We're bidding for the education ministry's framework tender: robot arms for technical colleges, 2,000 a year, and every arm needs a five-fingered left hand that students can program to pick up tools and cups and press switches. Once the listed values are met, the lowest price wins, and each value gets tested at acceptance. I want the hand to cost us no more than €1,500 to build.

Each finger has to curl on its own. The thumb has to bend, and also swing at least 65° between facing the index finger and lying out to the side. The tender asks for 10 N at each fingertip and 15 N at the thumb's. The fingers should close fully in a second; the thumb's bend may take one and a half. The grip must stay put when the power is cut. The arm needs position and grip force back from every driven movement. Keep it under 650 g and 240 mm from wrist face to longest fingertip, with a palm no wider than 95 mm, thumb not counted. It works indoors and dry, but around dust and curious hands, so no open gap at the root of the thumb. A college technician must be able to change a damaged finger with ordinary hand tools.

The arm's end is fixed. It takes a 47 mm spigot, 10.5 mm long, under a 50 mm collar, with a flat 23.1 mm from the axis and four M3 radial screws a quarter turn apart, 4.5 mm from the end face. A four-pin 12 mm round plug comes up the middle with 24 V, 2 A at most, and RS485.

---

## What the tender asks of each joint

A fist needs two moving joints in each finger. The thumb needs a swing and a bend. That makes six independent movements, each with position and force feedback, and each holding without power.

The worst finger loads are 10 N on the pad at the two ends of the travel, nearly straight and in the fist. The pad's crown is 66.5 mm from the knuckle and 28 mm from the middle joint. The worst thumb load is 15 N on the pad. A hard grasp on the thumb's shaft loads its links the other way, so they must bear both push and pull.

## Where six drives fit

| Choice | Option | Result |
|---|---|---|
| Drives | One for each of 12 joints | Six more 25 g units add 150 g and break the mass limit; a 70 mm long unit won't fit between finger joints 38.5 mm apart |
| | **Six, with coupled joints** | 168 g of actuators |
| Finger drive | Tendons | Pull only, so a return spring would eat grip force |
| | **Rigid links** | The actuator both closes and opens |
| Finger units | Side-by-side, 24.8 × 10.8 mm | Four lying flat need 99 mm, over the 95 mm palm; on edge they are 24.8 mm deep |
| | **In-line, 13.2 × 12 mm** | Four fit at about 20 mm pitch in an 85 mm palm |
| Thumb swing | The fingers' in-line unit, laid across the palm | About 75 mm from eye to pin, where there is about 51 mm |
| | **Side-by-side unit** | Fits across the heel |

The thumb's bend unit rides inside the thumb, so its pull doesn't have to cross the swing axis.

All six are bought screw actuators with their own position and force sensors. The screws lock themselves, which holds the grip without brakes. The price aim also settles the fingers: all four are equal, so one segment, one crank and one tip are each made 8,000 times a year. They differ only in where they stand and in a fan of up to 3° to either side.

## Pulling a finger shut

The rod pulls a 12.8 mm link on a crank of 11.5 mm radius inside the first segment. A coupler from the knuckle bracket to the back of the tip makes the tip curl about as far as the knuckle. The knuckle turns 85° for 15.4 mm of the 16 mm stroke.

With the finger open, the crank's working arm is 10.4 mm. The rod force is about 10 N × (66.5 + 27) mm / 10.4 mm = 90 N, before friction; the 27 mm are the tip's own lever times its 0.96 turn for each of the knuckle. At the fist the levers add up to 59 mm and the arm is 6 mm, which makes 98 N. The unit gives 70 N running and 100 N at stall. So the rated grip is a short squeeze, which the screw then holds; with friction, the two ends of the travel fall just short of it.

The link leans 12° with the finger open and 15° at the fist. At 100 N the rod's nose therefore takes up to 100 × tan 15° = 27 N sideways. There is no length for a separate guide: at the fist the rod's head already sinks into the actuator's end cap.

The finger's pins are 2.5 mm hardened stainless. In the link's eye, 104 N / (4.7 × 2.5 mm) gives 9 MPa. A small torsion spring at each middle joint takes up play; it isn't meant to open the finger.

## Three thumb joints from one rod

The swing unit turns the thumb's carrier by a 7.6 mm crank. At 105 N and a working arm of 5.8 to 7.6 mm, it gives 0.6 to 0.8 N m. A corner of the yoke stops the carrier just past 75°.

The bend unit pulls on the middle link. Two long couplers and a short one share the stroke among three joints. I estimate 106 to 113 N of rod for 15 N on the pad, friction included, against 105 N running and about 150 N at stall.

That pinch pushes on the long couplers, by an estimated 54 N each when fully bent. At 1.21 × 2.6 mm and 69 mm between pins, I = 0.384 mm⁴, and each buckles at π² × 193,000 × 0.384 / 69² = 154 N. That is 2.8 times the load, and twice the 54 × 150 / 106 = 76 N that the estimated stall force would bring.

The base link carries the plastic sleeve on two screws and three lands, which are there to keep a grasp off the moving parts. How far its 1.1 mm wall gives at the running force has still to be worked out. A pleated rubber boot closes the thumb's root.

## Materials and processes at 2,000 hands

| Pieces | Material | Process and what it asks |
|---|---|---|
| Wrist | Aluminium 6061-T6 | Turned, then milled |
| Frame, knuckle posts, first segments, tips, actuator clamps | Aluminium 6061-T6 | Milled; inside corners take a cutter's radius |
| Knuckle brackets, cranks, yoke, clevis, thumb carrier and links | Aluminium 7075-T6 | Milled; related bores in one set-up where possible |
| Drive links | Stainless 316 | Metal injection moulded, bores finished afterwards |
| Rod heads | Stainless 303 | Turned, tongue milled |
| Pins, swing shaft | Stainless 420 | Turned, hardened, ground |
| Couplers | Stainless 304 | Laser cut, eyes reamed |
| Middle pivot's bushes | Phosphor bronze | Turned, pressed in |
| Tip springs | Stainless 301 | Coiled |
| Shells, thumb sleeve | PC-ABS | Injection moulded, with draft |
| Lead clamps | Acetal | Injection moulded |
| Pads; boot | NBR; CR rubber | Compression moulded |
| Main board | FR4 | Four layers, parts on one side |

The price aim puts tooling money into the shells and the forked drive link. The load-carrying aluminium stays milled, because its pivots need close bores whatever forms the blank.

## Power and leads

The plug's socket sits recessed in the wrist. The board behind the frame turns 24 V into 8 V for the actuators and speaks RS485 to the arm. Its upper corner is cut away to clear the little finger's post.

No wire enters a finger, since all sensing is in the actuators. Only the thumb's leads move. The bend lead crosses the swing in a 65 mm slack loop between two clamps.

## Building it and changing a finger

Each finger is built on its bracket and post as a unit, screwed to the frame's back, and pinned to its rod. The thumb's carrier and drives follow, then the board, leads and shells, and last the thumb's links, sleeve, boot and tip.

To change a finger, the technician takes out three screws and the back shell, then two post screws and the rod pin. That pin is driven from the little-finger side, so any finger but the little one may need those on that side off first.

For the actuators, the thumb's sleeve and links must come off before the palm shell.

## Against the tender

| Target | Verdict |
|---|---|
| Fingers curl separately; thumb swings 65° | Met: four finger drives; 75° |
| 10 N at each fingertip | Missed in the last 5° at either end, with an estimated 9.5 N; elsewhere a short squeeze above running force, to be tested. Before release, the finger units must give at least 100 × 10 / 9.5 = 105 N at stall and still close in 1 s, for which the thumb units' 13 mm/s are too slow: 15.4 / 13 = 1.2 s. A gear between the two has to be worked out with the supplier (the model still has the 100 N units); the friction behind the 9.5 N is a guess, so the 10 N must be measured on the pad at both ends |
| 15 N at thumb tip | To be tested; above running force and dependent on the estimated stall force, of which the supplier must confirm at least 113 N |
| Fingers close in 1 s | Met at the unit's rated speed: 15.4 / 18 = 0.86 s; slower near stall, and to be confirmed for the stronger unit |
| Thumb bends in 1.5 s | Met at rated speed: 14 / 13 = 1.1 s |
| Grip holds without power | Met: self-locking screws |
| Position and force feedback | Met: in all six units |
| Under 650 g | The pieces add up to 588 g, which leaves 62 g for the leads, their plugs and the board's parts; to be weighed |
| Length 240 mm, palm 95 mm | Met: about 219 and 85 mm |
| Closed thumb root | Met: boot, glued to the palm shell and gripping the sleeve, with at least 10% of length to spare over its widest span |
| Finger changed with hand tools | Met with cross and slot screwdrivers and a 1.5 mm hex key, with the neighbours' removal noted above |
| Wrist, plug, 24 V and 2 A | Interface met: 47 × 10.5 mm spigot, 50 mm collar, flat at 23.1 mm, four M3 at 4.5 mm, four-pin socket; peak current with all drives stalled to be worked out and tested |
| €1,500 | Not costed; equal fingers, six drives and moulded covers serve it, but quotes must be added up before the bid |
| Tools, cups and switches | Not shown; the grips have to be tried on samples |

These weak spots are still open:
- The finger rods have no guide but their noses, and the allowed side load must be confirmed, at the higher stall force too.
- The bend unit needs a closer case than the standard one, which its supplier must confirm.
- Across a fully opened thumb, the swing moves only about 8 to 11 N at the pad, before friction. The buyer must say whether the 15 N count this way too, which would take a stronger swing unit.
- An empty thumb meets the fingers or palm at about 28° to 31° of its 35° bend, so the controller has still to be programmed to stop it there, as soon as the bend unit's force sensor feels the touch.
- The finger joints have no seals; a run in dust must show whether they need them.

design.py (build123d, millimetres) builds the pieces and their assembly, and ends with product, the parts list, where each made piece names the folder of its shop programs. Its other words: bodies: what moves as one, the first standing still; joins: how the copies of a body hold; joints: a tree, each at 0 in the pose drawn; after: joints that move first; stops: copies that meet at the end of a range; loops: pins that close a linkage; springs: their two ends; order: each copy with the way it comes from, and how far; show: about six seconds of the product at work; stands: false if it is held, hung or bolted down; mounted: what a wall, door or bench holds; along: threaded on before the wire is fixed; slings: cloth or cord fast to two bodies; bends: pressed aside as the other moves; part_of: the larger machine; yearly: how many are made in a year; spec: the ratings, loads, sizes and flows of such a product; drives: what moves each axis; tools: tool points with their payload; harnesses: wires and cables with their ends, holds and runs, cut to length; tolerances: datums, sizes and fits that matter, by piece. Part 1 of 3:

FILE: design.py
"""Six-drive dexterous hand, left.

Sizes are in the hand's own frame: the palm faces -y and the index finger stands at -x. STANCE turns it into place.
"""
import math
from functools import cache

from build123d import *


STANCE = Rot(0, 0, -90)

# ---- Pin screws: a ground, greased shank, a pilot that takes the load in the fork's far cheek, and a thread of 1.5 d beyond it.
# Each is tightened to 0.15 N m, with the pilot's end on the floor of its bore (200 MPa); the head then stands free by HEAD_GAP, so the fork isn't squeezed.
BORE, PIN_THREAD, PIN_PLAY, HEAD_GAP = 2.5, 1.6, 0.02, 0.1
PILOT_BORE, PILOT_DEEP, PILOT_SPARE = 2.4, 0.5, 0.1  # the pilot is so much longer than its bore
RUN_OUT_D, RUN_OUT, THREAD_L, BOSS_D = 1.65, 0.8, 2.4, 3.2  # room for the thread's run-out; a boss makes up what a cheek lacks
THREAD_START = PILOT_DEEP + RUN_OUT
FAR_CHEEK = THREAD_START + THREAD_L
PITCH = {1.6: 0.35, 2: 0.4, 3: 0.5}
HEAD_D, HEAD_H, HEAD_SEAT, SLOT_W, SLOT_DEEP = 3.6, 0.8, 3.8, 0.5, 0.4
# Where a fork's cheeks are too thin for a thread, the pin runs through both, and a wafer head screw is tightened on its tapped end.
END_SCREW_L, END_TAP, END_DRILL = 3, 3.6, 4.4
EYE_BORE, EYE_R, EYE_HALF, EYE_HEAD_D, EYE_SEAT = 3, 3.5, 2, 4, 4.2
COUPLER_BORE, CLIP_GROOVE, CLIP_D, CLIP_T, GROOVE_W, CLIP_LAND = 3, 1.9, 4.5, 0.5, 0.54, 0.9  # the long couplers' anchor pin, with DIN 6799 1.9
SIDE_PLAY = 0.1  # each side of a tongue in its fork
DOWEL_D, DOWEL_L, DOWEL_BORE = 2, 6, 2.02  # room for retaining compound where a dowel sits, and for grease where a link turns on it
LEAD_IN = 0.3
CSK_D = 4.5  # countersink for ISO 10642 M2

# ---- Wrist
SPIGOT_D, SPIGOT_H, COLLAR_D, WRIST_H = 47, 10.5, 50, 19.8
WRIST_FLAT, MOUNT_Z = 23.1, 4.5
RECESS_D, RECESS_H, PANEL, WRIST_WEB, WRIST_ROOF = 39, 11, 2, 9.5, 1.5
SOCKET_HOLE, SOCKET_ROOM = 12.2, 16  # GX12 panel socket
FOOT_HALF, FOOT_Z, WRIST_SCREW_X, FOOT_TAP = 20.5, 15.5, 14, 9.5

# ---- Palm. Outline rows: z, half width. Shell rows: z, depth, skew toward the thumb, fullness left and right
FRAME_HALF, WALL, RIM_ROUND = 5.5, 1.6, 0.7
OUTLINE = [(20, 26.5), (28, 33.8), (35, 38.5), (44, 41.7), (52, 42.5), (136, 42.5)]
PALM_ROWS = [(20, 15, 0.22, 5, 3.5), (23, 18.5, 0.2, 5, 3.5), (28, 20.7, 0.18, 4.5, 3.5), (35, 21.8, 0.16, 3.4, 3.5),
             (44, 22, 0.14, 2.4, 3.5), (50, 19.5, 0.12, 2.3, 3.5), (57, 12, 0.05, 2.5, 4), (66, 6.3, -0.1, 3.2, 5),
             (78, 6.8, -0.05, 3.4, 6), (92, 7.2, 0, 5, 6), (116, 6.2, 0, 7, 7)]
BACK_ROWS = [(20, 8.5, 0, 4, 4), (24, 11.5, 0, 4, 4), (32, 13, 0, 4.5, 4.5), (50, 13.5, 0, 5, 5), (100, 13.5, 0, 5, 5),
             (136, 11.5, 0, 5, 5)]  # depth
PALM_RIM = [(-45, 106), (-30, 109), (-18, 111.6), (-4, 112.2), (7, 110.9), (21, 108.6), (32, 106.4), (45, 104.6)]
BACK_RIM = [(-45, 124), (-30, 128.5), (-10, 131.5), (10, 128.5), (30, 121), (45, 117)]
BACK_SCOOP = [(5, 110), (7, 114.5), (11, 118), (14, 126), (15, 138)]  # y, z of the back shell's side edges
SHELL_SCREWS = [(-19.2, 101), (19.2, 101), (-11.2, 35.5)]
SHELL_PEGS, PEG_D = [(-38, 92), (38, 92)], 2
RIB_W, RIB_T = 5.8, 1  # the ribs under the palm shell's rim carry on the frame's dividers between the rods
POCKET_FLOOR = 3.5
HOLLOWS, EYE_HOLLOW = [(0, 60, 60, 26), (0, 75, 80, 16), (0, 91, 16, 26)], (11, 42, 40, 18)  # x, z, width, height
CLAMPS, CLAMP_T, CLAMP_FOOT = [(-18.7, 88), (18.7, 88)], 1.6, 3.1
ARCH_W, ARCH_TOP = 16.6, 35
LEAD_D, WINDOW_ROUND, LEAD_WINDOW = 2.3, 1, (-24, 29, 10, 7)  # x, z, width, height: the thumb's two leads pass with their plugs on
SADDLE_L, SADDLE_W, SADDLE_H, SADDLE_LEAD, SADDLE_NIP = 9.6, 5.6, 3.4, 3.8, 0.2  # the clamps of the thumb's leads: from the screw to the lead
SADDLE_DRAFT = 3
BEND_SADDLE, SWING_SADDLE, CARRIER_SADDLE = (-33.2, 39), (-14.5, 42.4), Vector(6.6, 54.6)  # their screws
BOARD_Y, BOARD_T, BOARD_Z = 7, 1.2, 62
BOARD_OUTLINE = [(-36, 0), (36, 0), (36, 30), (-21, 30), (-21, 20), (-36, 20)]  # seen from the back
BOARD_HOLES = [(-18.4, 13), (18.4, 13), (0, 26)]
INLET_X = -9.6  # the board's sockets stand along its lower edge
SOCKETS_X = {"little": -30.7, "ring": -21.1, "middle": 1.9, "index": 21.1, "bend": 30.7, "swing": 11.5}

# ---- Micro linear servo actuators, measured from the rear eye
ROD_D, STUD_D, STUD_L, ROD_HEAD_L, TONGUE_HALF, TONGUE_Z = 5, 3, 3, 8, 1.5, 5.1
ROD_SHIM = 0.2  # the shim is picked from 0.1 to 0.3, so that the head comes tight with its tongue in line
ROD_PROUD, ROD_KEPT, NUT_L = 0.5, 8.1, 2  # the drawn-in rod's shoulder before the nose; what stays in the case at full stroke; its nut
ROD_END = ROD_PROUD + STUD_L  # the listed lengths run to the end of the stud
ROD_TO_PIN = ROD_SHIM + ROD_HEAD_L
CASE_START = 4
FINGER_STROKE, CASE_W, CASE_T, LEAD_X, LEAD_Z = 16, 13.2, 12, 3, 7
FINGER_CAP_Z, CAP_BORE = 69.7, 5.4  # the end cap stands over the rod's guide, and the drawn-in head sinks into it
FINGER_CASE_L = FINGER_CAP_Z - ROD_END
# The thumb has two side-by-side units. The swing's has the listed case of 24.8 x 10.8, which is 30.7 plus its stroke long without a force sensor.
SWING_STROKE, BEND_STROKE, MOTOR_AXIS, LOBE, NOSE_D, MOTOR_L = 10, 16, 14, 10.8, 8, 24
LOAD_CELL = 4  # what the force sensor behind the eye adds, an estimate
BODY_START = CASE_START + LOAD_CELL
SWING_CASE_L = 30.7 + LOAD_CELL + SWING_STROKE - ROD_END
BEND_CASE_L, BEND_MOTOR_AXIS = 43.5, 9  # the bend's has the same motor and screw in a closer case, whose sizes are estimated from the sleeve

# ---- Fingers. Side views are (y, z) from the piece's first pivot; angles are positive toward the palm
FINGERS = ["index", "middle", "ring", "little"]
FINGER_PITCH, FINGER_FAN, KNUCKLE_Y, KNUCKLE_Z = 20.4, 2, 9, [134.5, 138, 134.5, 124.5]
OPEN, TRAVEL, TIP_OPEN = 4.5, 85, -2.5
POSE = [48.7, OPEN, OPEN, OPEN]
ROD_Y, EYE_Z, LINK_L = -11.5, -95.7, 12.8
MIDDLE_PIVOT, CRANK_PIN = Vector(0, 38.5), Vector(-8.2, 8.1)
ANCHOR, TAIL_PIN = Vector(-5.4, -1.7), Vector(4.6, -3.2)
TIP_HOLE, TIP_HOLE_D = Vector(5.2, 2.4), 2.4  # the tip hangs by this cross hole when it is anodised
SEGMENT_HALF, SEGMENT_IN, SEGMENT_BACK, BACK_IN, SEGMENT_TOP, HEAD_SUNK = 8, 6, 9.7, 7.9, 45.3, 0.5
BACK_FOOT = 10.4  # where the back wall ends between the cheeks
CHEEK_CURVE = [(-2.9, 40.1), (-5.9, 34.6), (-9, 27), (-10.8, 17.7), (-9.6, 9), (-5.6, 2), (-1.7, -2.1)]
BRIDGE_Y, BRIDGE_Z, BRIDGE_TOP, NOTCH_W, NOTCH_TOP = -3.6, 25.2, 35.5, 4.8, 30
CHANNEL_R, TUNNEL_R, BRIDGE_R = 4, 2.4, 1.6  # inside corners
CRANK_HALF, CRANK_IN, CRANK_SPINE, CRANK_TOP, CRANK_SCREW_Z = 4.2, 2.6, 4.7, 24, 19.5
CRANK_HUB, ANCHOR_WAY = 2.6, 3.4  # radii round the crank's two bores, and of its notch for the bracket's anchor
CRANK_SLOT, CRANK_SLOT_R = [(-5.3, 14.5), (-3.6, 19.8)], 1.25  # through both cheeks
# The knuckle pin alone places the crank. Its screw goes in afterwards, and floats under a flat head.
CRANK_HOLE, CRANK_SEAT, CRANK_SUNK = 2.4, 4.5, 0.8
BRACKET_HALF, BRACKET_IN, SEAT_Z = SEGMENT_IN - SIDE_PLAY, CRANK_HALF + SIDE_PLAY, -5.3
BRACKET_SEAT = BRACKET_HALF - HEAD_H
ANCHOR_IN, ANCHOR_END, ANCHOR_TOP, CRANK_FLOOR = 1.6, -3.6, 0.3, -3.8  # the cheeks are thicker at the anchor pin, up to this y and z
POST_PIN, POST_IN, POST_FLOOR = Vector(0.2, -8.2), 3.9, -21  # the post is an open fork; the bracket stands on its cheeks, and one pin holds it down
EAR_R, EAR_T, EAR_PLAY = 2.4, 1.1, 0.05  # the bracket's two ears on that pin
# That pin ends short of the far cheek's face, so its end screw (0.12 N m) draws the fork shut on the dry ears while the bracket is held on its seat.
POST_DRAW, POST_PIN_PLAY = 0.3, 0.03  # the play takes up what the two bores stray from their seats
POST_FACE, POST_SHANK, POST_BACK, POST_STEP, POST_END, POST_SCREWS = -3.3, 2.8, 3.9, -25, -41.5, (-29.5, -38.5)
POST_KEY_W, POST_KEY_L, POST_KEY_TOP, KEY_PLAY = 7, 14.4, -26.8, 0.08  # each post straddles a key on the frame's back
FORK_HALF, FORK_IN, FORK_SEAT, FORK_TOP, BARREL_D = 4.5, 1.6, 3.6, 2.8, 5.2
LINK_HALF = CRANK_IN - SIDE_PLAY
EYE_END_R, COUPLER_T = 2.2, 2.28
TIP_HALF, TIP_BACK, TIP_L, TIP_CORNER, TIP_ROUND = 7.2, 10, 42, 6, 3
TAIL_HALF, TAIL_IN = 3.9, 1.3
PAD_FOOT, PAD_TOP, PAD_HEEL, PAD_ROOT = Vector(3.9, 11), Vector(6.4, TIP_L), 0.8, 1.25
SHANK_TOP, SHANK_ROUND, SHANK_FOOT, THUMB_SHANK_FOOT = Vector(1.8, PAD_FOOT.Y), 1, 3.9, 3.2  # the bare palm face under the pad
PAD_ROWS = [(0, 2.7), (2, 2.8), (7, 2.7), (17, 4.2), (24, 4), (28.5, 2.9), (31, 1)]  # along the seat, thickness
SPRING_FLOOR, ARBOR_D, ARBOR_BORE, HOOK_Z, HOOK_END, HOOK_PLAY = 2.4, 3, 2.6, 9.4, 3.2, 0.4
WINDOW_TOP, LEG_GROOVE_W = 5, 0.6
LEG_GROOVE = Vector(1.5, WINDOW_TOP), Vector(2.1, PAD_FOOT.Y)  # the floor of the sawn groove; the spring's hooked leg bears on its lower end
SPRING_WIRE, SPRING_COILS, COIL_PLAY, SPRING_PRELOAD = 0.4, 6, 0.6, 50  # degrees of preload with the joint open
SPRING_LEG = Vector(1.2, -5.9), Vector(BACK_IN - SPRING_WIRE / 2, -12.5)  # the long leg's knee and foot, from the middle pivot

# ---- Thumb. Its own frame stands on the swing axis, with y outward
SWING_AXIS, SWING_POSE, SWING_TRAVEL = Vector(-27.2, -14.5), 9, 75
BEND_AXIS, BEND_POSE, BEND_RANGE, HOLDER_POSE = Vector(31.4, 50.2), -26.3, (-10, 25), 29
SWING_Z, SWING_CRANK, SWING_EYE = 44.5, Vector(-5.7, 5.1), Vector(28.4, -14)
HUB_R, HUB_Z, HUB_TOP, NOSE_HALF = 3.7, 40.9, 58, 5.4
ARM_Y, ARM_Z, ARM_TOP, EYE_FORK = 8.2, 53, 62.2, (13.5, 22)  # the carrier's arm passes high over the shell's rim and the boot's foot
BEND_EYE, BEND_ANCHOR = BEND_AXIS + Vector(-16, 8.5), BEND_AXIS + Vector(-5.7, 0.3)
BASE_PIVOT, THUMB_MIDDLE, END_ANCHOR = Vector(8.8, -7.9), Vector(-4.6, 58.1), Vector(-7.1, 60.7)  # on the base link
THUMB_END, ROD_PIN, BACK_PIN = Vector(-1.2, 9.5), Vector(-5.3, 0.3), Vector(4.2, -1.6)  # on the middle link
BACK_DOWEL_L, BACK_BORE = 14, COUPLER_BORE + PIN_PLAY  # the long couplers' upper pin
# From the end pivot: the short coupler's dowel, which goes in by the round port, and the second cross screw, which stops the tip just past its travel.
THUMB_TAIL, STOP_PIN, PORT_D = Vector(5.7, -2.4), Vector(5.4, 2.6), 2.4
STOP_NOTCH_Y, STOP_NOTCH_Z = 3.5, (-0.35, 4.75)  # in the tip's tongue
HOLDER_NOSE, HOLDER_TOP, HOLDER_FOOT, HOLDER_WALL = 2.6, 7.4, -4.7, 1.4  # the middle link's head, from the end pivot
CHEEK_IN, CHEEK_OUT, CHEEK_Y, PAD_OUT, NECK_HALF = 6.55, 7.75, (-11, 0.6), 8.7, 3.6  # the base link's cheeks, pivot pad and neck
END_SEAT, HOLDER_IN = 6.6, NECK_HALF + SIDE_PLAY
LUG_BUSH_D, LUG_BUSH_PRESS, HEAD_FORK_Z = 3.5, 0.02, 53.5  # the bronze bushes of the middle pivot, and the floor between their lugs
LONG_COUPLER_T, SHORT_COUPLER_T = 1.21, 3.04  # a pinch pushes on the long couplers, which bear it as free struts
WAY_DEEP, WAY_FOOT, WAY_R = 0.3, -3.5, 2.5  # each long coupler's way in the inside of a cheek, and its run-out
KNEE_OUT, KNEE_BACK, KNEE_TOP = CHEEK_OUT + WAY_DEEP, 11.3, 16.5  # where a way crosses a cheek's knee, the wall is made up outside, clear of the boot
WEB_Y, WEB_Z, RIB_Y = (-3.2, -2), (33, 48), 2  # ties the base link's cheeks above the motor, and carries the rib
LAND_Z, LAND_PLAY, LAND_LEAD, ROD_WAY = (45, 47), 0.05, 0.8, 3  # the sleeve bears on three lands: one on the rib, and one on each side of the rod
SLEEVE_WALL, SLEEVE_SCREW, SLEEVE_PAD = 1.1, Vector(-5, 13.4), 8.85  # a screw on each side, and the face of the pad under it
SLEEVE_FOOT, SLEEVE_TOP, SLEEVE_DRAFT = 10.5, 78, 0.55  # along the base link; the sizes below are those at the foot
SLEEVE_HALF, SLEEVE_PALM, PALM_CORNER = 9.35, -15.3, 4.7
SLEEVE_BACK, BULGE_BACK = (5.4, 5.5), (8.6, 5.9)  # y, radius of the corners
BULGE_STEP, BULGE_ROUND = [(0, 40.5), (8.2, 35)], 0.5  # the slanted face in which the motor's bulge ends
SLEEVE_MOUTH, SLEEVE_CREST, SLEEVE_LIP = [(-16, 55.9), (-4.1, 64.7), (1, 71.2)], (6, 73), 0.5
COLLAR_TOP, SLEEVE_COLLAR = 19, 0.7  # the foot stands so much proud, and the boot's bead sits behind its square step
BUSH_BORE, BUSH_D, BUSH_L, BUSH_FLANGE, BUSH_T = 4, 5.5, 4, 9.5, 0.75  # as pressed in: it is sold over size for an H7 bore
SHAFT_D, SHAFT_HEAD_D, SHAFT_HEAD = 3.97, 5.5, 0.8
YOKE_ARM, YOKE_GAP = 4, 0.8
YOKE_Z, YOKE_TOP = HUB_Z - YOKE_GAP - YOKE_ARM, HUB_TOP + YOKE_GAP + YOKE_ARM
KEY_W, KEY_Y = 4.4, -2.5  # the feet of yoke and clevis stand in slots of the frame
YOKE_X, YOKE_FOOT_Z, YOKE_SCREWS = -36.7, 42, (45, 56)
CLEVIS_X, CLEVIS_HALF, CLEVIS_TOP, CLEVIS_SCREWS = 36.5, 4.3, 55, (43.5, 51.5)
BOOT_WALL, BOOT_GRIP = 0.9, 0.45  # the cuff's bead is moulded so much smaller than the sleeve
BOOT_LAP = 3  # the root's flange reaches so far behind the window's edge, and is glued to the inside of the shell
BOOT_WINDOW = [(-35, 80.5), (-26, 77), (-20, 68), (-17.5, 57), (-17, 45), (-17.5, 34), (-26, 31), (-33.5, 33), (-38.6, 41), (-41.3, 51.5), (-40.8, 64), (-39.7, 75)]
WINDOW_LIP = [(-21.5, 35.5), (-17.9, 38.8), (-14.5, 43.4), (-11.6, 48.8), (-9.2, 54.6), (-8.5, 61), (-9, 67)]  # y, z: blunts the window's edge on the steep flank
# A deep pleat is tucked under the boot's hood and rolls out as the thumb opens, so that the rubber is never taut.
# The boot's folds: upper point, lower point, reach toward the palm's middle and away from it, fullness
BOOT_FOLDS = [((3, 82), (23.9, 36.2), 9.9, 14, 2.5), ((5, 84.5), (34.8, 39.4), 15.9, 15.3, 2.3), ((9.3, 83.5), (41.4, 41.5), 17.5, 16.9, 2.4),
              ((10.3, 80.6), (41.9, 44.9), 14, 14, 2.4), ((6.3, 78), (37.1, 45.6), 14.3, 13.9, 2.5), ((8.1, 75), (38.3, 48.5), 10.9, 10.7, 2.7),
              ((12, 76.5), (42.2, 49.9), 11, 11.6, 2.6), ((12, 80), (44.3, 52.3), 14.5, 12.4, 2.5), ((12.9, 82.1), (41.4, 56.1), 11.5, 12.3, 2.6),
              ((16.3, 81.5), (45, 58.8), 15, 12.4, 2.8), ((17.6, 82.7), (42, 65.2), 11.7, 11.6, 3.6)]
BOOT_CUFF = (16, COLLAR_TOP + 0.05, 22.5)  # along the base link: where it begins, its bead, its lip

LOW = (Align.CENTER, Align.CENTER, Align.MIN)
HIGH = (Align.CENTER, Align.CENTER, Align.MAX)
ORIGIN = Vector(0, 0)


# ---------------------------------------------------------------- linkage geometry
def turned(point, angle):
    return Vector(point).rotate(Axis.Z, angle)


def lean(way):
    """The angle by which a direction leans from upright toward the palm."""
    return math.degrees(math.atan2(-way.X, way.Y))


def meet(a, reach_a, b, reach_b):
    """Where two links from a and b meet, to the right of the line from a to b."""
    span = (b - a).length
    angle = math.acos((reach_a ** 2 + span ** 2 - reach_b ** 2) / (2 * reach_a * span))
    return a + turned((b - a) * (reach_a / span), -math.degrees(angle))


def hinged(point, angle=0, x=0):
    return Pos(x, point.X, point.Y) * Rot(angle, 0, 0)


COUPLER_L = round((turned(MIDDLE_PIVOT + turned(TAIL_PIN, TIP_OPEN), OPEN) - ANCHOR).length, 6)


class Finger:
    """The places of one finger's links."""

    def __init__(self, k):
        self.name, self.n, self.angle = FINGERS[k], k + 1, POSE[k]
        self.base = Pos((k - 1.5) * FINGER_PITCH, KNUCKLE_Y, KNUCKLE_Z[k]) * Rot(0, (k - 1.5) * FINGER_FAN, 0)
        pivot, crank = turned(MIDDLE_PIVOT, self.angle), turned(CRANK_PIN, self.angle)
        tail = meet(ANCHOR, COUPLER_L, pivot, TAIL_PIN.length)
        head = Vector(ROD_Y, crank.Y - math.sqrt(LINK_L ** 2 - (crank.X - ROD_Y) ** 2))
        self.curl = (lean(tail - pivot) - lean(TAIL_PIN) - self.angle + 180) % 360 - 180
        self.segment = self.base * hinged(ORIGIN, self.angle)
        self.tip = self.segment * hinged(MIDDLE_PIVOT, self.curl)
        self.coupler = self.base * hinged(ANCHOR, lean(tail - ANCHOR))
        self.link = self.base * hinged(head, lean(crank - head))
        self.rod = self.base * hinged(head) * Pos(0, 0, -ROD_TO_PIN)
        self.case = self.base * Pos(0, ROD_Y, EYE_Z)
        self.out = head.Y - ROD_TO_PIN - ROD_PROUD - EYE_Z - FINGER_CASE_L


HAND = [Finger(k) for k in range(len(FINGERS))]
CARRIER = Pos(SWING_AXIS) * Rot(0, 0, 180 - SWING_POSE)
BASE_ON_CARRIER = hinged(BEND_AXIS, BEND_POSE) * hinged(-BASE_PIVOT)
THUMB_BASE = CARRIER * BASE_ON_CARRIER
HOLDER = THUMB_BASE * hinged(THUMB_MIDDLE, HOLDER_POSE)
THUMB_TIP = HOLDER * hinged(THUMB_END)
BEND_LINE = BEND_AXIS + turned(THUMB_MIDDLE - BASE_PIVOT + turned(ROD_PIN, HOLDER_POSE), BEND_POSE) - BEND_EYE
LONG_LINE = BEND_AXIS + turned(THUMB_MIDDLE - BASE_PIVOT + turned(BACK_PIN, HOLDER_POSE), BEND_POSE) - BEND_ANCHOR
SHORT_LINE = THUMB_MIDDLE + turned(THUMB_END + THUMB_TAIL, HOLDER_POSE) - END_ANCHOR
SWING_LINE = SWING_AXIS + turned(SWING_CRANK, 180 - SWING_POSE) - SWING_EYE
BEND_CASE = CARRIER * hinged(BEND_EYE, lean(BEND_LINE))
SWING_CASE = Plane((SWING_EYE.X, SWING_EYE.Y, SWING_Z), x_dir=(0, 0, -1), z_dir=SWING_LINE).location
BEND_ROD = BEND_CASE * Pos(0, 0, BEND_LINE.length - ROD_TO_PIN)
SWING_ROD = SWING_CASE * Pos(0, 0, SWING_LINE.length - ROD_TO_PIN)
PAD_SEAT = hinged(PAD_FOOT, lean(PAD_TOP - PAD_FOOT))
BOARD = Plane((0, BOARD_Y, BOARD_Z), x_dir=(-1, 0, 0), z_dir=(0, 1, 0)).location
SOCKET = Pos(0, 0, RECESS_H + PANEL) * Rot(180, 0, 0)

# grip from the head's seat to the far cheek, reach into that cheek, bore, head, slots
PINS = {"bracket_pin": (BRACKET_SEAT + ANCHOR_IN, FAR_CHEEK, BORE, HEAD_D, 1),
        "link_pin": (FORK_SEAT + FORK_IN, FAR_CHEEK, BORE, HEAD_D, 1),
        "thumb_base_pin": (PAD_OUT + CHEEK_IN, FAR_CHEEK, BORE, HEAD_D, 1),
        "thumb_end_pin": (END_SEAT + HOLDER_IN, TIP_HALF - HOLDER_IN, BORE, HEAD_D, 2),
        "thumb_link_pin": (NOSE_HALF + HOLDER_IN, TIP_HALF - HOLDER_IN, BORE, HEAD_D, 1),
        "eye_pin": (CLEVIS_HALF + EYE_HALF + SIDE_PLAY, FAR_CHEEK, EYE_BORE, EYE_HEAD_D, 1)}
# where the head bears, and where the end screw does
THROUGH_PINS = {"pivot_pin": (SEGMENT_HALF - HEAD_SUNK, HEAD_SUNK - SEGMENT_HALF), "post_pin": (BRACKET_SEAT, -BRACKET_HALF), "crank_pin": (CRANK_HALF, -CRANK_HALF)}
COUPLER_X = NOSE_HALF + SIDE_PLAY + LONG_COUPLER_T / 2
COUPLER_GRIP = 2 * COUPLER_X + LONG_COUPLER_T + SIDE_PLAY  # from a coupler pin's head to its groove


# ---------------------------------------------------------------- sketches and tools
def side(x=0):
    """A sketch plane in y and z; it extrudes toward +x."""
    return Plane.YZ.offset(x)


def front(y=0):
    """A sketch plane in x and z; it extrudes toward -y."""
    return Plane.XZ.offset(-y)


def outline(*corners):
    """A polygon, whichever way round its corners run."""
    corners = [Vector(c) for c in corners]
    area = sum(a.cross(b).Z for a, b in zip(corners, corners[1:] + corners[:1]))
    return Face(Wire.make_polygon(corners if area > 0 else corners[::-1]))


def lever(a, radius_a, b, radius_b):
    """Two round ends and the web between them."""
    a, b = Vector(a), Vector(b)
    angle = math.degrees(math.acos((radius_a - radius_b) / (b - a).length))
    left, right = (turned((b - a).normalized(), s * angle) for s in (1, -1))
    with BuildSketch() as shape:
        add(outline(a + right * radius_a, b + right * radius_b, b + left * radius_b, a + left * radius_a))
        for centre, radius in ((a, radius_a), (b, radius_b)):
            with Locations(centre):
                Circle(radius)
    return shape.sketch


def span(x, y, z):
    """A box from, to on each axis; one number stands for plus and minus."""
    x, y, z = (sorted(v) if isinstance(v, tuple) else (-v, v) for v in (x, y, z))
    return Solid.make_box(x[1] - x[0], y[1] - y[0], z[1] - z[0], Plane((x[0], y[0], z[0])))


def drilled(d, start, way, depth, point=False):
    """A hole from start along way; a blind one ends in the drill's point."""
    plane = Plane(start, z_dir=way)
    hole = Solid.make_cylinder(d / 2, depth, plane)
    return hole.fuse(Solid.make_cone(d / 2, 0, 0.3 * d, plane.offset(depth))) if point else hole


def across(point, d, x0=-10, x1=10):
    return drilled(d, (min(x0, x1), *tuple(point)[:2]), (1, 0, 0), abs(x1 - x0))


def pin_bores(*points):
    """Reamed through a tongue."""
    return [across(point, BORE) for point in points]


def pin_seats(shoulder, *points, bore=BORE):
    """Reamed through a fork's near cheek; bored for the pilot and tapped in its far cheek, which begins at x = shoulder."""
    far = math.copysign(1, shoulder)
    steps = [(PILOT_BORE, PILOT_DEEP), (RUN_OUT_D, THREAD_START), (PIN_THREAD, FAR_CHEEK + 1)]
    return [across(point, d, shoulder, end) for point in points for d, end in [(bore, -10 * far), *((d, shoulder + deep * far) for d, deep in steps)]]


def upright_seat(point, shoulder, bore=BORE):
    """A pin's seat at either end of the swing actuator; the far cheek begins so far above its axis."""
    return [Pos(point.X, point.Y, SWING_Z) * Rot(0, -90, 0) * step for step in pin_seats(shoulder, ORIGIN, bore=bore)]


def thread_bosses(shoulder, *points, cheek=FAR_CHEEK):
    """They bring a far cheek to the thread's full length."""
    return [across(point, BOSS_D, shoulder, shoulder + math.copysign(cheek, shoulder)) for point in points]


def head_seats(x, *points):
    return [across(point, HEAD_SEAT, x, math.copysign(10, x)) for point in points]


def lead_in(d, start, way):
    return Solid.make_cone(d / 2 + LEAD_IN, 0, d / 2 + LEAD_IN, Plane(start, z_dir=way))


def pin_lead_ins(x, *points, bore=BORE):
    """Chamfers in the face at x, by which a pin finds a tongue's bore."""
    return [lead_in(bore, (x, *tuple(point)[:2]), (-x, 0, 0)) for point in points]


def countersunk(start, way, depth):
    return drilled(2.2, start, way, depth).fuse(Solid.make_cone(CSK_D / 2, 0, CSK_D / 2, Plane(start, z_dir=way)))


def spot(place, *point):
    return (place * Pos(*point)).position


def way(place, *direction):
    return spot(place, *direction) - place.position


# ---------------------------------------------------------------- sculpted bodies
def smooth(rows, z):
    """The rows' sizes at z, on curves that never overshoot them."""
    z = min(max(z, rows[0][0]), rows[-1][0])
    k = max(i for i in range(len(rows) - 1) if rows[i][0] <= z)
    step = rows[k + 1][0] - rows[k][0]
    t, sizes = (z - rows[k][0]) / step, []
    for c in range(1, len(rows[0])):
        rates = [(b[c] - a[c]) / (b[0] - a[0]) for a, b in zip(rows, rows[1:])]
        slopes = [rates[0], *(2 * p * q / (p + q) if p * q > 0 else 0 for p, q in zip(rates, rates[1:])), rates[-1]]
        sizes.append((1 - t) ** 2 * ((1 + 2 * t) * rows[k][c] + t * step * slopes[k])
                     + t * t * ((3 - 2 * t) * rows[k + 1][c] + (t - 1) * step * slopes[k + 1]))
    return sizes


def squircle(c, s, fullness):
    """A point of a circle, pushed out toward the square round it."""
    reach = (abs(c) ** fullness + abs(s) ** fullness) ** (1 / fullness)
    return c / reach, s / reach


def arch(z, y, half, depth, skew=0, left=3.5, right=3.5, tilt=0):
    """A section that rises from the line at y by depth, with two degrees of draft on its flanks."""
    points = []
    for k in range(21):
        c, s = math.cos(k * math.pi / 20), abs(math.sin(k * math.pi / 20))
        u, v = squircle(c, s, right if c > 0 else left)
        rise = depth * v * (1 - skew * u)
        points.append(Vector(u * (half - 0.035 * abs(rise)), y + rise, z + tilt * abs(rise)))
    return Wire([Edge.make_spline(points, parameters=list(range(21))), Edge.make_line(points[-1], points[0])])


@cache
def shell_body(facing, wall=0):
    """The outer body of the palm shell (-1) or back shell (1); with a wall, the room inside it."""
    rows = PALM_ROWS if facing < 0 else BACK_ROWS
    low, high, past = rows[0][0] + wall, rows[-1][0] - wall / 2, wall / 4

    def inside(table, z):
        return min(smooth(table, z + wall * math.sin(a / 8))[0] - wall * math.cos(a / 8) for a in range(-10, 11))

    sections = []
    for k in range(33):
        z = low + (high - low) * (0.35 * k / 32 + 0.65 * (k / 32) ** 2)
        sections.append(arch(z, facing * (FRAME_HALF - past), inside(OUTLINE, z), facing * (inside(rows, z) + past),
                             *smooth(rows, z)[1:], tilt=0.03 * (1 - k / 16)))
    return Solid.make_loft(sections)


def above(rim):
    """All that lies above a rim, seen from the palm."""
    with BuildSketch() as sky:
        with BuildLine():
            Spline(*rim)
            Polyline(rim[-1], (rim[-1][0], 145), (rim[0][0], 145), rim[0])
        make_face()
    return sky.sketch


def over_rim(facing):
    """All that lies above a shell's rim, which falls outward for draft."""
    rim = (front(-facing) * above(PALM_RIM if facing < 0 else BACK_RIM)).face()
    return Solid.extrude(rim.moved(Pos(0, 0, 0.3)), (0, 35 * facing, -2))


@cache
def shell_blank(facing):
    """A shell's outer body, trimmed to its rim and rounded there."""
    body = shell_body(facing).cut(over_rim(facing)).solid()
    rim = max(body.edges(), key=lambda edge: edge.center().Z * (abs(edge.center().Y) > FRAME_HALF + WALL))
    return body.fillet(RIM_ROUND, [rim])


def cut_corners(points, closed=False):
    """One round of smoothing: each leg keeps its middle half."""
    legs = zip(points, points[1:] + points[:1] * closed)
    middle = [a + (b - a) * t for a, b in legs for t in (0.25, 0.75)]
    return middle if closed else [points[0], *middle[1:-1], points[-1]]


def halves(points):
    """A smooth closed curve, in two halves."""
    half, ring = len(points) // 2, points * 2
    return [Edge.make_spline(ring[k:k + half + 1], [(ring[end + 1] - ring[end - 1]) / 2 for end in (k, k + half)], parameters=list(range(half + 1)), scale=False)
            for k in (0, half)]


def loop(points):
    return Wire(halves(points))


def window_points():
    return cut_corners([Vector(x, 0, z) for x, z in BOOT_WINDOW], closed=True)


def window_lip():
    """What is taken off the boot window's outer edge. Its ends lean, for the mould shuts off on them."""
    with BuildPart() as lip:
        with BuildSketch(side(-50)):
            with BuildLine():
                Spline(*WINDOW_LIP)
                Polyline(WINDOW_LIP[-1], (-30, WINDOW_LIP[-1][1] + 3), (-30, WINDOW_LIP[0][1] - 2), WINDOW_LIP[0])
            make_face()
        extrude(amount=22)
        split(bisect_by=Plane((-30, -30, 0), z_dir=(-4, -1, 0)))
    return lip.part


def cone(x, z, y0, radius0, y1, radius1):
    return Solid.make_cone(radius0, radius1, abs(y1 - y0), Plane((x, y0, z), z_dir=(0, y1 - y0, 0)))


def shell_y(facing, x, z):
    """Where a shell's outer face lies over x, z."""
    depth, skew, left, right = smooth(PALM_ROWS if facing < 0 else BACK_ROWS, z)
    n, rise = right if x > 0 else left, 0
    for _ in range(4):
        u = x / (smooth(OUTLINE, z)[0] - 0.035 * rise)
        rise = depth * (1 - skew * u) * (1 - abs(u) ** n) ** (1 / n)
    return facing * (FRAME_HALF + rise)


def rim_ribs():
    band = Solid.extrude((front(-FRAME_HALF) * above(PALM_RIM)).face().moved(Pos(0, 0, -RIB_T)), (0, -10, -0.7)).cut(over_rim(-1))
    rods = [spot(f.base, 0, 0, PALM_RIM[4][1] - height).X for f, height in zip(HAND, KNUCKLE_Z)]
    ribs = []
    for x in ((a + b) / 2 for a, b in zip(rods, rods[1:])):
        z = smooth(PALM_RIM, x)[0]
        ends = ((-FRAME_HALF, RIB_W), (shell_y(-1, x, z) + 0.6 * WALL, RIB_W + 0.2))
        ribs.append((Solid.make_loft([Wire.make_rect(width, 10, Plane((x, y, z), (1, 0, 0), (0, 1, 0))) for y, width in ends], ruled=True) & band).solid())
    return ribs


def shell_features(facing):
    """A shell's window or scoop, its bosses, ribs and pegs, and the holes in the bosses."""
    root = {at: shell_y(facing, *at) - facing * WALL * 0.6 for at in SHELL_SCREWS + SHELL_PEGS}
    bosses = [cone(*at, facing * (FRAME_HALF - 2), PEG_D / 2 - 0.03, root[at], PEG_D / 2 + 0.1) for at in SHELL_PEGS]
    if facing < 0:
        centre = sum(window_points(), Vector()) / len(window_points())
        rings = [[p + (p - centre).normalized() * grow + Vector(0, y, 0) for p in window_points()] for y, grow in ((-5, 0.17), (-34, -0.25))]
        opening = Solid.make_loft([loop(ring) for ring in rings], ruled=True)
        bosses += [cone(*at, -FRAME_HALF, 2.7, root[at], 2.95) for at in SHELL_SCREWS] + rim_ribs()
        holes = [cone(*at, -FRAME_HALF, 1.5, root[at] + 0.8, 1.5 + 0.01 * (root[at] + FRAME_HALF)) for at in SHELL_SCREWS]
    else:
        with BuildSketch(side(-50)) as scoop:
            with BuildLine():
                Spline(*BACK_SCOOP)
                Polyline(BACK_SCOOP[-1], (0, BACK_SCOOP[-1][1]), (0, BACK_SCOOP[0][1]), BACK_SCOOP[0])
            make_face()
        opening = Solid.extrude(scoop.sketch.face(), (100, 0, 0))
        bosses += [cone(*at, FRAME_HALF, 3.5, root[at], 3.75) for at in SHELL_SCREWS]
        holes = [cone(*at, FRAME_HALF + WALL, 2.2, 21, 2.45).fuse(cone(*at, FRAME_HALF, 1.15, 8, 1.2)) for at in SHELL_SCREWS]
    return opening, bosses, holes


def sleeve_inset(z):
    return (z - SLEEVE_FOOT) * math.tan(math.radians(SLEEVE_DRAFT))


def sleeve_section(z, back, inset):
    back, corner = back
    with BuildSketch(Plane.XY.offset(z)) as section:
        with Locations((0, (SLEEVE_PALM + back) / 2)):
            Rectangle(2 * (SLEEVE_HALF - inset), back - SLEEVE_PALM - 2 * inset)
        fillet(section.vertices().group_by(Axis.Y)[-1], corner - inset)
        fillet(section.vertices().group_by(Axis.Y)[0], PALM_CORNER - inset)
    return section.sketch.face()


def sleeve_body(wall=0):
    """The thumb sleeve's outer body; with a wall, the room inside it."""
    def run(back, top, proud=0):
        return Solid.extrude_taper(sleeve_section(SLEEVE_FOOT, back, wall - proud), (0, 0, top - SLEEVE_FOOT), SLEEVE_DRAFT)

    (y0, z0), (y1, z1) = BULGE_STEP
    step = Plane((0, y0, z0), z_dir=(0, z0 - z1, y1 - y0)).offset(-wall)
    bulge = run(BULGE_BACK, SLEEVE_TOP).split(step, Keep.BOTTOM)
    bulge = bulge.fillet(BULGE_ROUND, bulge.faces().filter_by(step)[0].edges())
    with BuildPart() as body:
        add(run(SLEEVE_BACK, SLEEVE_TOP))
        with BuildSketch(side()):  # the slanted, hollow mouth
            with BuildLine():
                hollow = ThreePointArc(*SLEEVE_MOUTH)
                TangentArc(SLEEVE_MOUTH[-1], SLEEVE_CREST, tangent=hollow % 1)
                Polyline(SLEEVE_CREST, (SLEEVE_CREST[0], SLEEVE_TOP), (SLEEVE_MOUTH[0][0], SLEEVE_TOP), SLEEVE_MOUTH[0])
            make_face()
        extrude(amount=2 * SLEEVE_HALF, both=True, mode=Mode.SUBTRACT)
        if not wall:
            low, high = (set(face.edges()) for face in body.faces().sort_by(Axis.Z)[-2:])
            fillet(low ^ high, SLEEVE_LIP)
        add(bulge.split(front(SLEEVE_SCREW.X), Keep.BOTTOM))
        add(run(BULGE_BACK, COLLAR_TOP - 1.5 * wall, SLEEVE_COLLAR))
    return body.part.solid()


def round_boot():
    """Cosine and sine of the boot's meridians."""
    count = len(window_points())
    return [(math.cos(t), math.sin(t)) for t in ((k + 0.5) * 2 * math.pi / count for k in range(count))]


def onward(ring, k):
    return ring[k - 1] - ring[(k + 1) % len(ring)]


def on_carrier(ring):
    return [spot(CARRIER.inverse(), *p) for p in ring]


def fold_ring(top, bottom, near, far, fullness):
    ring = []
    for u, v in (squircle(c, s, fullness) for c, s in round_boot()):
        p = Vector(bottom) + (Vector(top) - Vector(bottom)) * (1 + u) / 2
        ring.append(Vector((far - near) / 2 - v * (far + near) / 2, p.X, p.Y))
    return ring


def cuff_ring(z, proud):
    """A section of the cuff, so far outside the sleeve."""
    half, palm, back = SLEEVE_HALF, SLEEVE_PALM, BULGE_BACK[0]
    seat, cuff = (sleeve_section(z, BULGE_BACK, sleeve_inset(COLLAR_TOP) - out).outer_wire() for out in (0, proud))
    guides = [Vector(0, (palm + back) / 2, z) - Vector(v * half, u * (back - palm) / 2) * 1.25 for u, v in (squircle(c, s, 3) for c, s in round_boot())]
    return [spot(BASE_ON_CARRIER, *cuff.closest_points(seat.closest_points(p)[0])[0]) for p in guides]


@cache
def boot_root():
    """The middle of the boot's wall at the window's inner edge, and the face and back of its flange's rim."""
    lining, window = max(shell_body(-1, WALL).faces(), key=lambda face: face.area), window_points()
    edge = [Vector(p.X, min([-FRAME_HALF - BOOT_LAP - 0.2, *(hit.Y for hit, _ in lining.find_intersection_points(Axis(p, (0, -1, 0))))]), p.Z) for p in window]

    def inward(p):
        normal = lining.normal_at(lining.closest_points(p)[0])
        return normal * math.copysign(1, normal.dot(Vector(0, 0, p.Z) - p))

    rim = [lining.closest_points(p + inward(p).cross(onward(edge, k)).normalized() * BOOT_LAP)[0] for k, p in enumerate(edge)]
    wall = [p + onward(window, k).cross(Vector(0, 1, 0)).normalized() * BOOT_WALL / 2 for k, p in enumerate(edge)]
    return wall, rim, [p + inward(p) * BOOT_WALL for p in rim]

@cache
def boot_rings():
    """The boot's sections in the thumb's frame: outside and inside from the palm shell to the cuff, then round the flange and round the bead, from outside to inside."""
    wall, *rim = boot_root()
    neck = [[Vector(p.X, min(shell_y(-1, w.X, w.Z), p.Y - 1) - out, p.Z) for p, w in zip(wall, window_points())] for out in (0.5, 3)]
    rings = [*map(on_carrier, (wall, *neck)), *(fold_ring(*fold) for fold in BOOT_FOLDS), *(cuff_ring(z, SLEEVE_COLLAR + 0.1 + BOOT_WALL / 2) for z in BOOT_CUFF[:2])]
    middle = list(zip(*(cut_corners(cut_corners(list(line))) for line in zip(*rings))))
    outer, inner = ([[p + (after[k] - before[k]).cross(onward(ring, k)).normalized() * s * BOOT_WALL / 2 for k, p in enumerate(ring)]
                     for before, ring, after in zip(middle[:1] + middle, middle, middle[1:] + middle[-1:])] for s in (-1, 1))
    flange = [outer[0], *map(on_carrier, rim), [p + way(CARRIER.inverse(), 0, 1.4 * BOOT_WALL, 0) for p in inner[0]], inner[0]]
    _, step, lip = BOOT_CUFF
    bead = [outer[-1], cuff_ring(lip, 1 - BOOT_GRIP), cuff_ring(lip, -BOOT_GRIP), cuff_ring(step, -BOOT_GRIP), inner[-1]]
    return outer, inner, flange, bead


def skin(*rings):
    if len(rings) == 2:
        return [Face.make_surface_from_curves(*edges) for edges in zip(*map(halves, rings))]
    return Shell.make_loft([loop(ring) for ring in rings]).faces()


def bands(rings):
    """Straight faces from each section to the next."""
    return [face for pair in zip(rings, rings[1:]) for face in skin(*pair)]


# ---------------------------------------------------------------- wrist and palm
def make_wrist():
    with BuildPart() as wrist:
        Cylinder(SPIGOT_D / 2, SPIGOT_H, align=LOW)
        with Locations((0, 0, SPIGOT_H)):
            Cylinder(COLLAR_D / 2, WRIST_H - SPIGOT_H, align=LOW)
        Cylinder(RECESS_D / 2, RECESS_H, align=LOW, mode=Mode.SUBTRACT)
        chamfer(wrist.edges().group_by(Axis.Z)[0] + wrist.edges().group_by(Axis.Z)[-1], 0.5)
        Cylinder(SOCKET_HOLE / 2, WRIST_H, align=LOW, mode=Mode.SUBTRACT)
        with Locations((0, 0, RECESS_H + PANEL)):
            Cylinder(SOCKET_ROOM / 2, WRIST_H, align=LOW, mode=Mode.SUBTRACT)
        with BuildSketch(Plane.XY.offset(FOOT_Z)):  # locates and clocks the frame
            RectangleRounded(2 * FOOT_HALF + 5.4, 2 * FRAME_HALF + 0.1, 2.1)
        extrude(amount=WRIST_H - FOOT_Z, mode=Mode.SUBTRACT)
        with BuildSketch(Plane.XY.offset(RECESS_H)) as pockets:  # lightening
            Circle(RECESS_D / 2 - 0.3)
            Rectangle(RECESS_D, 2 * WRIST_WEB, mode=Mode.SUBTRACT)
            fillet(pockets.vertices(), 2.5)
        extrude(amount=WRIST_H - WRIST_ROOF - RECESS_H, mode=Mode.SUBTRACT)
        add(span(8, (-30, -WRIST_FLAT), (0, SPIGOT_H)), mode=Mode.SUBTRACT)
        add([drilled(4.5, (s * WRIST_SCREW_X, 0, 0), (0, 0, 1), WRIST_H) for s in (1, -1)], mode=Mode.SUBTRACT)
        with PolarLocations(0, 4):  # M3 for the arm's adapter
            add(drilled(3, (RECESS_D / 2 - 1, 0, MOUNT_Z), (1, 0, 0), 6), mode=Mode.SUBTRACT)
            add(Solid.make_cone(0, 3, 3, Plane((SPIGOT_D / 2 - 2.4, 0, MOUNT_Z), z_dir=(1, 0, 0))), mode=Mode.SUBTRACT)
    return wrist.part


def on_frame(finger, z, x=0):
    """A place on a finger's line, for sketches on the frame."""
    p = spot(finger.base, x, 0, z)
    return Location((p.X, p.Z), -finger.base.orientation.Y)


def lead_window():
    with BuildSketch() as window:
        with Locations(LEAD_WINDOW[:2]):
            RectangleRounded(*LEAD_WINDOW[2:], 2.5)
    return window.sketch


def make_frame():
    flank = [(smooth(OUTLINE, z)[0], z) for z in range(OUTLINE[0][0], OUTLINE[-2][0] + 1, 4)]
    with BuildPart() as frame:
        with BuildSketch(front()):
            with BuildLine():
                Polyline((0, FOOT_Z), (FOOT_HALF, FOOT_Z), (FOOT_HALF, flank[0][1]), flank[0])
                Spline(*flank, tangents=[Vector(flank[1]) - Vector(flank[0]), (0, 1)])
                Polyline(flank[-1], (flank[-1][0], 120), (0, 120))
                mirror(about=Plane.YZ)
            make_face()
            add(above(PALM_RIM), mode=Mode.SUBTRACT)
            with Locations((0, FOOT_Z)):  # room for the socket and its wires
                SlotOverall(2 * (ARCH_TOP - FOOT_Z), ARCH_W, rotation=90, mode=Mode.SUBTRACT)
        extrude(amount=FRAME_HALF, both=True)
        with BuildSketch(front(POCKET_FLOOR)):  # actuator pockets, open at the top, and the hollows between them
            with Locations(*[on_frame(f, EYE_Z + CASE_START - 0.5) for f in HAND]):
                RectangleRounded(CASE_W + 0.2, 90, 2.1, align=(Align.CENTER, Align.MIN))
            for x, z, width, height in HOLLOWS:
                with Locations((x, z)):
                    RectangleRounded(width, height, 3)
        extrude(amount=10, mode=Mode.SUBTRACT)
        with BuildSketch(front(KNUCKLE_Y + ROD_Y + EYE_HALF)):  # seats of the rear eyes
            with Locations(*[on_frame(f, EYE_Z + 3) for f in HAND]):
                SlotCenterToCenter(6, 2 * EYE_R + 0.6, rotation=90)
            with Locations(EYE_HOLLOW[:2]):
                RectangleRounded(*EYE_HOLLOW[2:], 3)
        extrude(amount=10, mode=Mode.SUBTRACT)
        with BuildSketch(front(KEY_Y)):  # slots for the feet of yoke and clevis
            for x, low, high in ((YOKE_X, YOKE_FOOT_Z, YOKE_TOP), (CLEVIS_X, SWING_Z - CLEVIS_HALF, CLEVIS_TOP)):
                with Locations((x, (low + high) / 2)):
                    SlotCenterToCenter(high - low, KEY_W + 0.06, rotation=90)
        extrude(amount=10, mode=Mode.SUBTRACT)
        with BuildSketch(front(BOARD_Y)):  # board bosses and the posts' keys
            with Locations(*[(-x, BOARD_Z + y) for x, y in BOARD_HOLES]):
                Circle(2.3)
            with Locations(*[on_frame(f, POST_KEY_TOP) for f in HAND]):
                RectangleRounded(POST_KEY_W - 2 * KEY_PLAY, POST_KEY_L, 2.2, align=(Align.CENTER, Align.MAX))
        extrude(amount=BOARD_Y - FRAME_HALF)
        with BuildSketch(front()):  # lead windows and lightening
            with Locations(*[on_frame(f, EYE_Z + LEAD_Z + 2, LEAD_X - 1) for f in HAND]):
                RectangleRounded(8, 9, 2.5)
            with Locations(*[on_frame(f, EYE_Z + 35) for f in HAND]):
                RectangleRounded(8, 32, 3.5)
            add(lead_window())
            for d, places in frame_holes().values():
                with Locations(*places):
                    Circle(d / 2)
        extrude(amount=10, both=True, mode=Mode.SUBTRACT)
        for y in (FRAME_HALF, -FRAME_HALF):  # the moving leads meet no edge
            face = max((f for f in frame.faces().filter_by(Axis.Y) if math.isclose(f.center().Y, y)), key=lambda f: f.area)
            fillet(face.inner_wires().sort_by_distance((LEAD_WINDOW[0], y, LEAD_WINDOW[1]))[0].edges(), WINDOW_ROUND)
        for x in (-WRIST_SCREW_X, WRIST_SCREW_X):
            add(drilled(4, (x, 0, FOOT_Z), (0, 0, 1), FOOT_TAP), mode=Mode.SUBTRACT)
            add(drilled(3.3, (x, 0, FOOT_Z), (0, 0, 1), FOOT_TAP + 2, point=True), mode=Mode.SUBTRACT)
    return frame.part


def frame_holes():
    """The frame's through holes: diameter and places in x, z."""
    def along(*heights):
        return [tuple(on_frame(f, z).position)[:2] for f in HAND for z in heights]
    return {"eye threads": (3, along(EYE_Z)),
            "clamp threads": (2, [*CLAMPS, BEND_SADDLE, SWING_SADDLE]),
            "board threads": (2, [(-x, BOARD_Z + y) for x, y in BOARD_HOLES]),
            "post threads": (2, along(*POST_SCREWS)),
            "shell screws and pegs": (2.2, SHELL_SCREWS + SHELL_PEGS),
            "foot screws": (2.7, [(YOKE_X, z) for z in YOKE_SCREWS] + [(CLEVIS_X, z) for z in CLEVIS_SCREWS])}


def moulded_shell(facing):
    opening, bosses, holes = shell_features(facing)
    with BuildPart() as shell:
        add(shell_blank(facing))
        add(shell_body(facing, WALL), mode=Mode.SUBTRACT)
        add(opening, mode=Mode.SUBTRACT)
        add(bosses)
        add(holes, mode=Mode.SUBTRACT)
    return shell.part


def make_palm_shell():
    with BuildPart() as shell:
        add(moulded_shell(-1))
        add(window_lip(), mode=Mode.SUBTRACT)
    return shell.part


def make_back_shell():
    return moulded_shell(1)


def make_actuator_clamp():
    with BuildPart() as clamp:  # keeps two actuators in their pockets with 0.1 of play, so that their eyes take all the thrust
        Box(5, 8, CLAMP_FOOT, align=LOW)
        with BuildSketch(Plane.XY.offset(CLAMP_FOOT)):
            RectangleRounded(20, 8, 2)
        extrude(amount=CLAMP_T)
        add(countersunk((0, 0, CLAMP_FOOT + CLAMP_T), (0, 0, -1), CLAMP_FOOT + CLAMP_T), mode=Mode.SUBTRACT)
    return clamp.part


def lead_clamp_block():
    with BuildPart() as block:
        with BuildSketch():
            with Locations((-SADDLE_W / 2, 0)):
                RectangleRounded(SADDLE_L, SADDLE_W, 1, align=(Align.MIN, Align.CENTER))
        extrude(amount=SADDLE_H, taper=SADDLE_DRAFT)
    return block.part


def make_lead_clamp():
    with BuildPart() as clamp:  # laid over the finished lead, which its groove nips
        add(lead_clamp_block())
        with Locations((SADDLE_LEAD, 0)):
            Box(LEAD_D + SADDLE_NIP, SADDLE_W, LEAD_D - SADDLE_NIP, align=LOW, mode=Mode.SUBTRACT)
        fillet([e for e in clamp.edges() if math.isclose(e.center().Z, (LEAD_D - SADDLE_NIP) / 2)], 0.6)
        add(countersunk((0, 0, SADDLE_H), (0, 0, -1), SADDLE_H), mode=Mode.SUBTRACT)
    return clamp.part


def make_main_board():
    with BuildPart() as board:
        with BuildSketch() as shape:
            add(outline(*BOARD_OUTLINE))
            fillet(shape.vertices(), 1)
            with Locations(*BOARD_HOLES):
                Circle(1.1, mode=Mode.SUBTRACT)
        extrude(amount=BOARD_T)
    return board.part


# ---------------------------------------------------------------- fingers
def make_knuckle_post():
    with BuildPart() as post:
        with BuildSketch(side()):
            add(outline((POST_FACE, SEAT_Z), (POST_BACK, SEAT_Z), (POST_BACK, POST_STEP), (POST_SHANK, POST_STEP), (POST_SHANK, POST_END), (POST_FACE, POST_END)))
        extrude(amount=BRACKET_HALF, both=True)
        with BuildSketch(front()):  # the open fork
            RectangleRounded(2 * POST_IN, -2 * POST_FLOOR, 2.1)
        extrude(amount=10, both=True, mode=Mode.SUBTRACT)
        with BuildSketch(front(BOARD_Y - KNUCKLE_Y)):  # groove for the frame's key
            with Locations((0, POST_KEY_TOP + KEY_PLAY)):
                RectangleRounded(POST_KEY_W, 2 * POST_KEY_L, 2.1, align=(Align.CENTER, Align.MAX))
        extrude(amount=2, mode=Mode.SUBTRACT)
        add(pin_bores(POST_PIN) + head_seats(BRACKET_SEAT, POST_PIN), mode=Mode.SUBTRACT)
        add([drilled(2.2, (0, POST_FACE, z), (0, 1, 0), 8) for z in POST_SCREWS], mode=Mode.SUBTRACT)
    return post.part


def make_knuckle_bracket():
    with BuildPart() as bracket:
        with BuildSketch(side()):
            add(lever(ORIGIN, 2.8, ANCHOR, 2.5))
            add(outline(ANCHOR + Vector(-1.8, -1.5), (POST_FACE - 1.5, SEAT_Z), (POST_BACK, SEAT_Z), (2.7, 0.55), ANCHOR))
        extrude(amount=BRACKET_HALF, both=True)
        with BuildSketch(side(POST_IN - EAR_PLAY - EAR_T), side(EAR_PLAY - POST_IN)):  # ears
            add(lever(POST_PIN, EAR_R, (POST_PIN.X, SEAT_Z + 1), EAR_R))
        extrude(amount=EAR_T)
        with BuildSketch(front(ANCHOR_END)):  # fork for the crank
            with Locations((0, CRANK_FLOOR)):
                RectangleRounded(2 * BRACKET_IN, 12, 1.6, align=(Align.CENTER, Align.MIN))
        extrude(amount=-10, mode=Mode.SUBTRACT)
        add(span(BRACKET_IN, 10, (ANCHOR_TOP, 5)), mode=Mode.SUBTRACT)
        add(span(ANCHOR_IN, (-10, -2.6), 10), mode=Mode.SUBTRACT)  # slot for the coupler's eye
        add(pin_bores(ORIGIN, POST_PIN) + pin_seats(-ANCHOR_IN, ANCHOR) + pin_lead_ins(BRACKET_HALF, ORIGIN), mode=Mode.SUBTRACT)
        add(head_seats(BRACKET_SEAT, ANCHOR), mode=Mode.SUBTRACT)
    return bracket.part


def cheek_outline():
    with BuildSketch() as cheek:
        with BuildLine():
            curve = Spline(*CHEEK_CURVE)
            heel = TangentArc(CHEEK_CURVE[-1], (4.7, -0.2), tangent=curve % 1)
            brow = TangentArc(CHEEK_CURVE[0], (-1.1, 41.6), tangent=-(curve % 0))
            Polyline(heel @ 1, (SEGMENT_BACK, 13), (SEGMENT_BACK, SEGMENT_TOP), brow @ 1)
        make_face()
    return cheek.sketch


def make_first_segment():
    with BuildPart() as segment:
        extrude(side() * cheek_outline(), amount=SEGMENT_HALF, both=True)
        fillet(segment.faces().filter_by(Axis.X).edges(), 1)
        with BuildSketch(Plane.XY.offset(-5)):  # the rounded back
            with Locations((0, SEGMENT_BACK)):
                RectangleRounded(2 * SEGMENT_HALF, 30, TIP_ROUND, align=(Align.CENTER, Align.MAX))
        extrude(amount=55, mode=Mode.INTERSECT)
        with BuildSketch(Plane.XY.offset(BRIDGE_Z - CHANNEL_R)):  # the tunnel behind the bridge
            with Locations((0, (BRIDGE_Y + BACK_IN) / 2)):
                RectangleRounded(2 * SEGMENT_IN, BACK_IN - BRIDGE_Y, TUNNEL_R)
        extrude(amount=BRIDGE_TOP - BRIDGE_Z + 2 * CHANNEL_R, mode=Mode.SUBTRACT)
        for floor, corner in ((BACK_IN, CHANNEL_R), (BRIDGE_Y + TUNNEL_R + 0.1, BRIDGE_R)):  # open below and above the bridge
            with BuildSketch(front(floor)):
                with Locations((0, BRIDGE_Z - 20), (0, BRIDGE_TOP + 20)):
                    RectangleRounded(2 * SEGMENT_IN, 40, corner)
            extrude(amount=25, mode=Mode.SUBTRACT)
        with BuildSketch(front(BRIDGE_Y + 1)) as notch:  # its mouth is blended into the bridge's edge
            with Locations((0, BRIDGE_Z)):
                SlotOverall(2 * (NOTCH_TOP - BRIDGE_Z), NOTCH_W, rotation=90)
                Rectangle(NOTCH_W + 2.8, 2, align=(Align.CENTER, Align.MAX))
            fillet(notch.vertices().sort_by_distance((0, BRIDGE_Z))[:2], 1.2)
        extrude(amount=10, mode=Mode.SUBTRACT)
        with BuildSketch(front(SEGMENT_BACK)):  # the back wall ends square above the knuckle
            RectangleRounded(2 * SEGMENT_IN, 2 * BACK_FOOT, 2.1)
        extrude(amount=SEGMENT_BACK - BACK_IN, mode=Mode.SUBTRACT)
        add(pin_bores(ORIGIN, MIDDLE_PIVOT), mode=Mode.SUBTRACT)
        for x in THROUGH_PINS["pivot_pin"]:
            add(head_seats(x, ORIGIN, MIDDLE_PIVOT), mode=Mode.SUBTRACT)
        add([drilled(d, (0, SEGMENT_BACK, CRANK_SCREW_Z), (0, -1, 0), deep) for d, deep in ((CRANK_HOLE, 3), (CRANK_SEAT, CRANK_SUNK))], mode=Mode.SUBTRACT)
    return segment.part


def make_finger_crank():
    with BuildPart() as crank:
        with BuildSketch(side()):
            fist = turned(ANCHOR, -OPEN - TRAVEL)
            add(outline((2.4, -0.95), (BACK_IN, 13), (BACK_IN, CRANK_TOP), (-3.5, CRANK_TOP), CRANK_PIN, fist, ORIGIN))
            add(lever(CRANK_PIN, CRANK_HUB, (-3.5, CRANK_TOP - 2), 2))
            Circle(CRANK_HUB)
            with Locations(fist):
                Circle(ANCHOR_WAY, mode=Mode.SUBTRACT)
            add(lever(CRANK_SLOT[0], CRANK_SLOT_R, CRANK_SLOT[1], CRANK_SLOT_R), mode=Mode.SUBTRACT)
        extrude(amount=CRANK_HALF, both=True)
        add(span(CRANK_IN, (-15, CRANK_SPINE), 30), mode=Mode.SUBTRACT)
        add(pin_bores(ORIGIN, CRANK_PIN) + pin_lead_ins(CRANK_HALF, ORIGIN), mode=Mode.SUBTRACT)
        add(drilled(2, (0, BACK_IN, CRANK_SCREW_Z), (0, -1, 0), 4), mode=Mode.SUBTRACT)
    return crank.part


def drive_link_blank():
    """As it is moulded: a plain bar on a forked barrel."""
    with BuildPart() as blank:
        with BuildSketch(side()) as bar:
            Rectangle(2 * EYE_END_R, LINK_L + EYE_END_R, align=(Align.CENTER, Align.MIN))
            palm, back = bar.vertices().group_by(Axis.Y)[-1].sort_by(Axis.X)
            fillet(back, 2)
            fillet(bar.vertices().sort_by_distance(palm)[0], 0.5)
        extrude(amount=LINK_HALF, both=True)
        add(across(ORIGIN, BARREL_D, -FORK_HALF, FORK_HALF))
        add(span(FORK_IN, 5, (-5, FORK_TOP)), mode=Mode.SUBTRACT)
    return blank.part


def make_drive_link():
    with BuildPart() as link:
        add(drive_link_blank())
        add(pin_seats(-FORK_IN, ORIGIN) + pin_bores((0, LINK_L)) + pin_lead_ins(LINK_HALF, (0, LINK_L)), mode=Mode.SUBTRACT)
        add(head_seats(FORK_SEAT, ORIGIN), mode=Mode.SUBTRACT)
    return link.part


def coupler(length, thickness, bow=0.0, half=1.4, bores=(BORE, BORE), eyes=(EYE_END_R, EYE_END_R), lead_ins=()):
    """A flat link; bow sets it back between its eyes, to pass the drive link and the spring. lead_ins: the side and eye that a pin must find unseen."""
    with BuildPart() as link:
        with BuildSketch(side(-thickness / 2)):
            line = [ORIGIN, *([(bow, 4.5), (bow, length - 4.5)] if bow else []), (0, length)]
            add([lever(a, half, b, half) for a, b in zip(line, line[1:])])
            for z, bore, eye in zip((0, length), bores, eyes):
                with Locations((0, z)):
                    Circle(eye)
                    Circle(bore / 2, mode=Mode.SUBTRACT)
        extrude(amount=thickness)
        for facing, z in lead_ins:
            add(pin_lead_ins(facing * thickness / 2, (0, z)), mode=Mode.SUBTRACT)
    return link.part
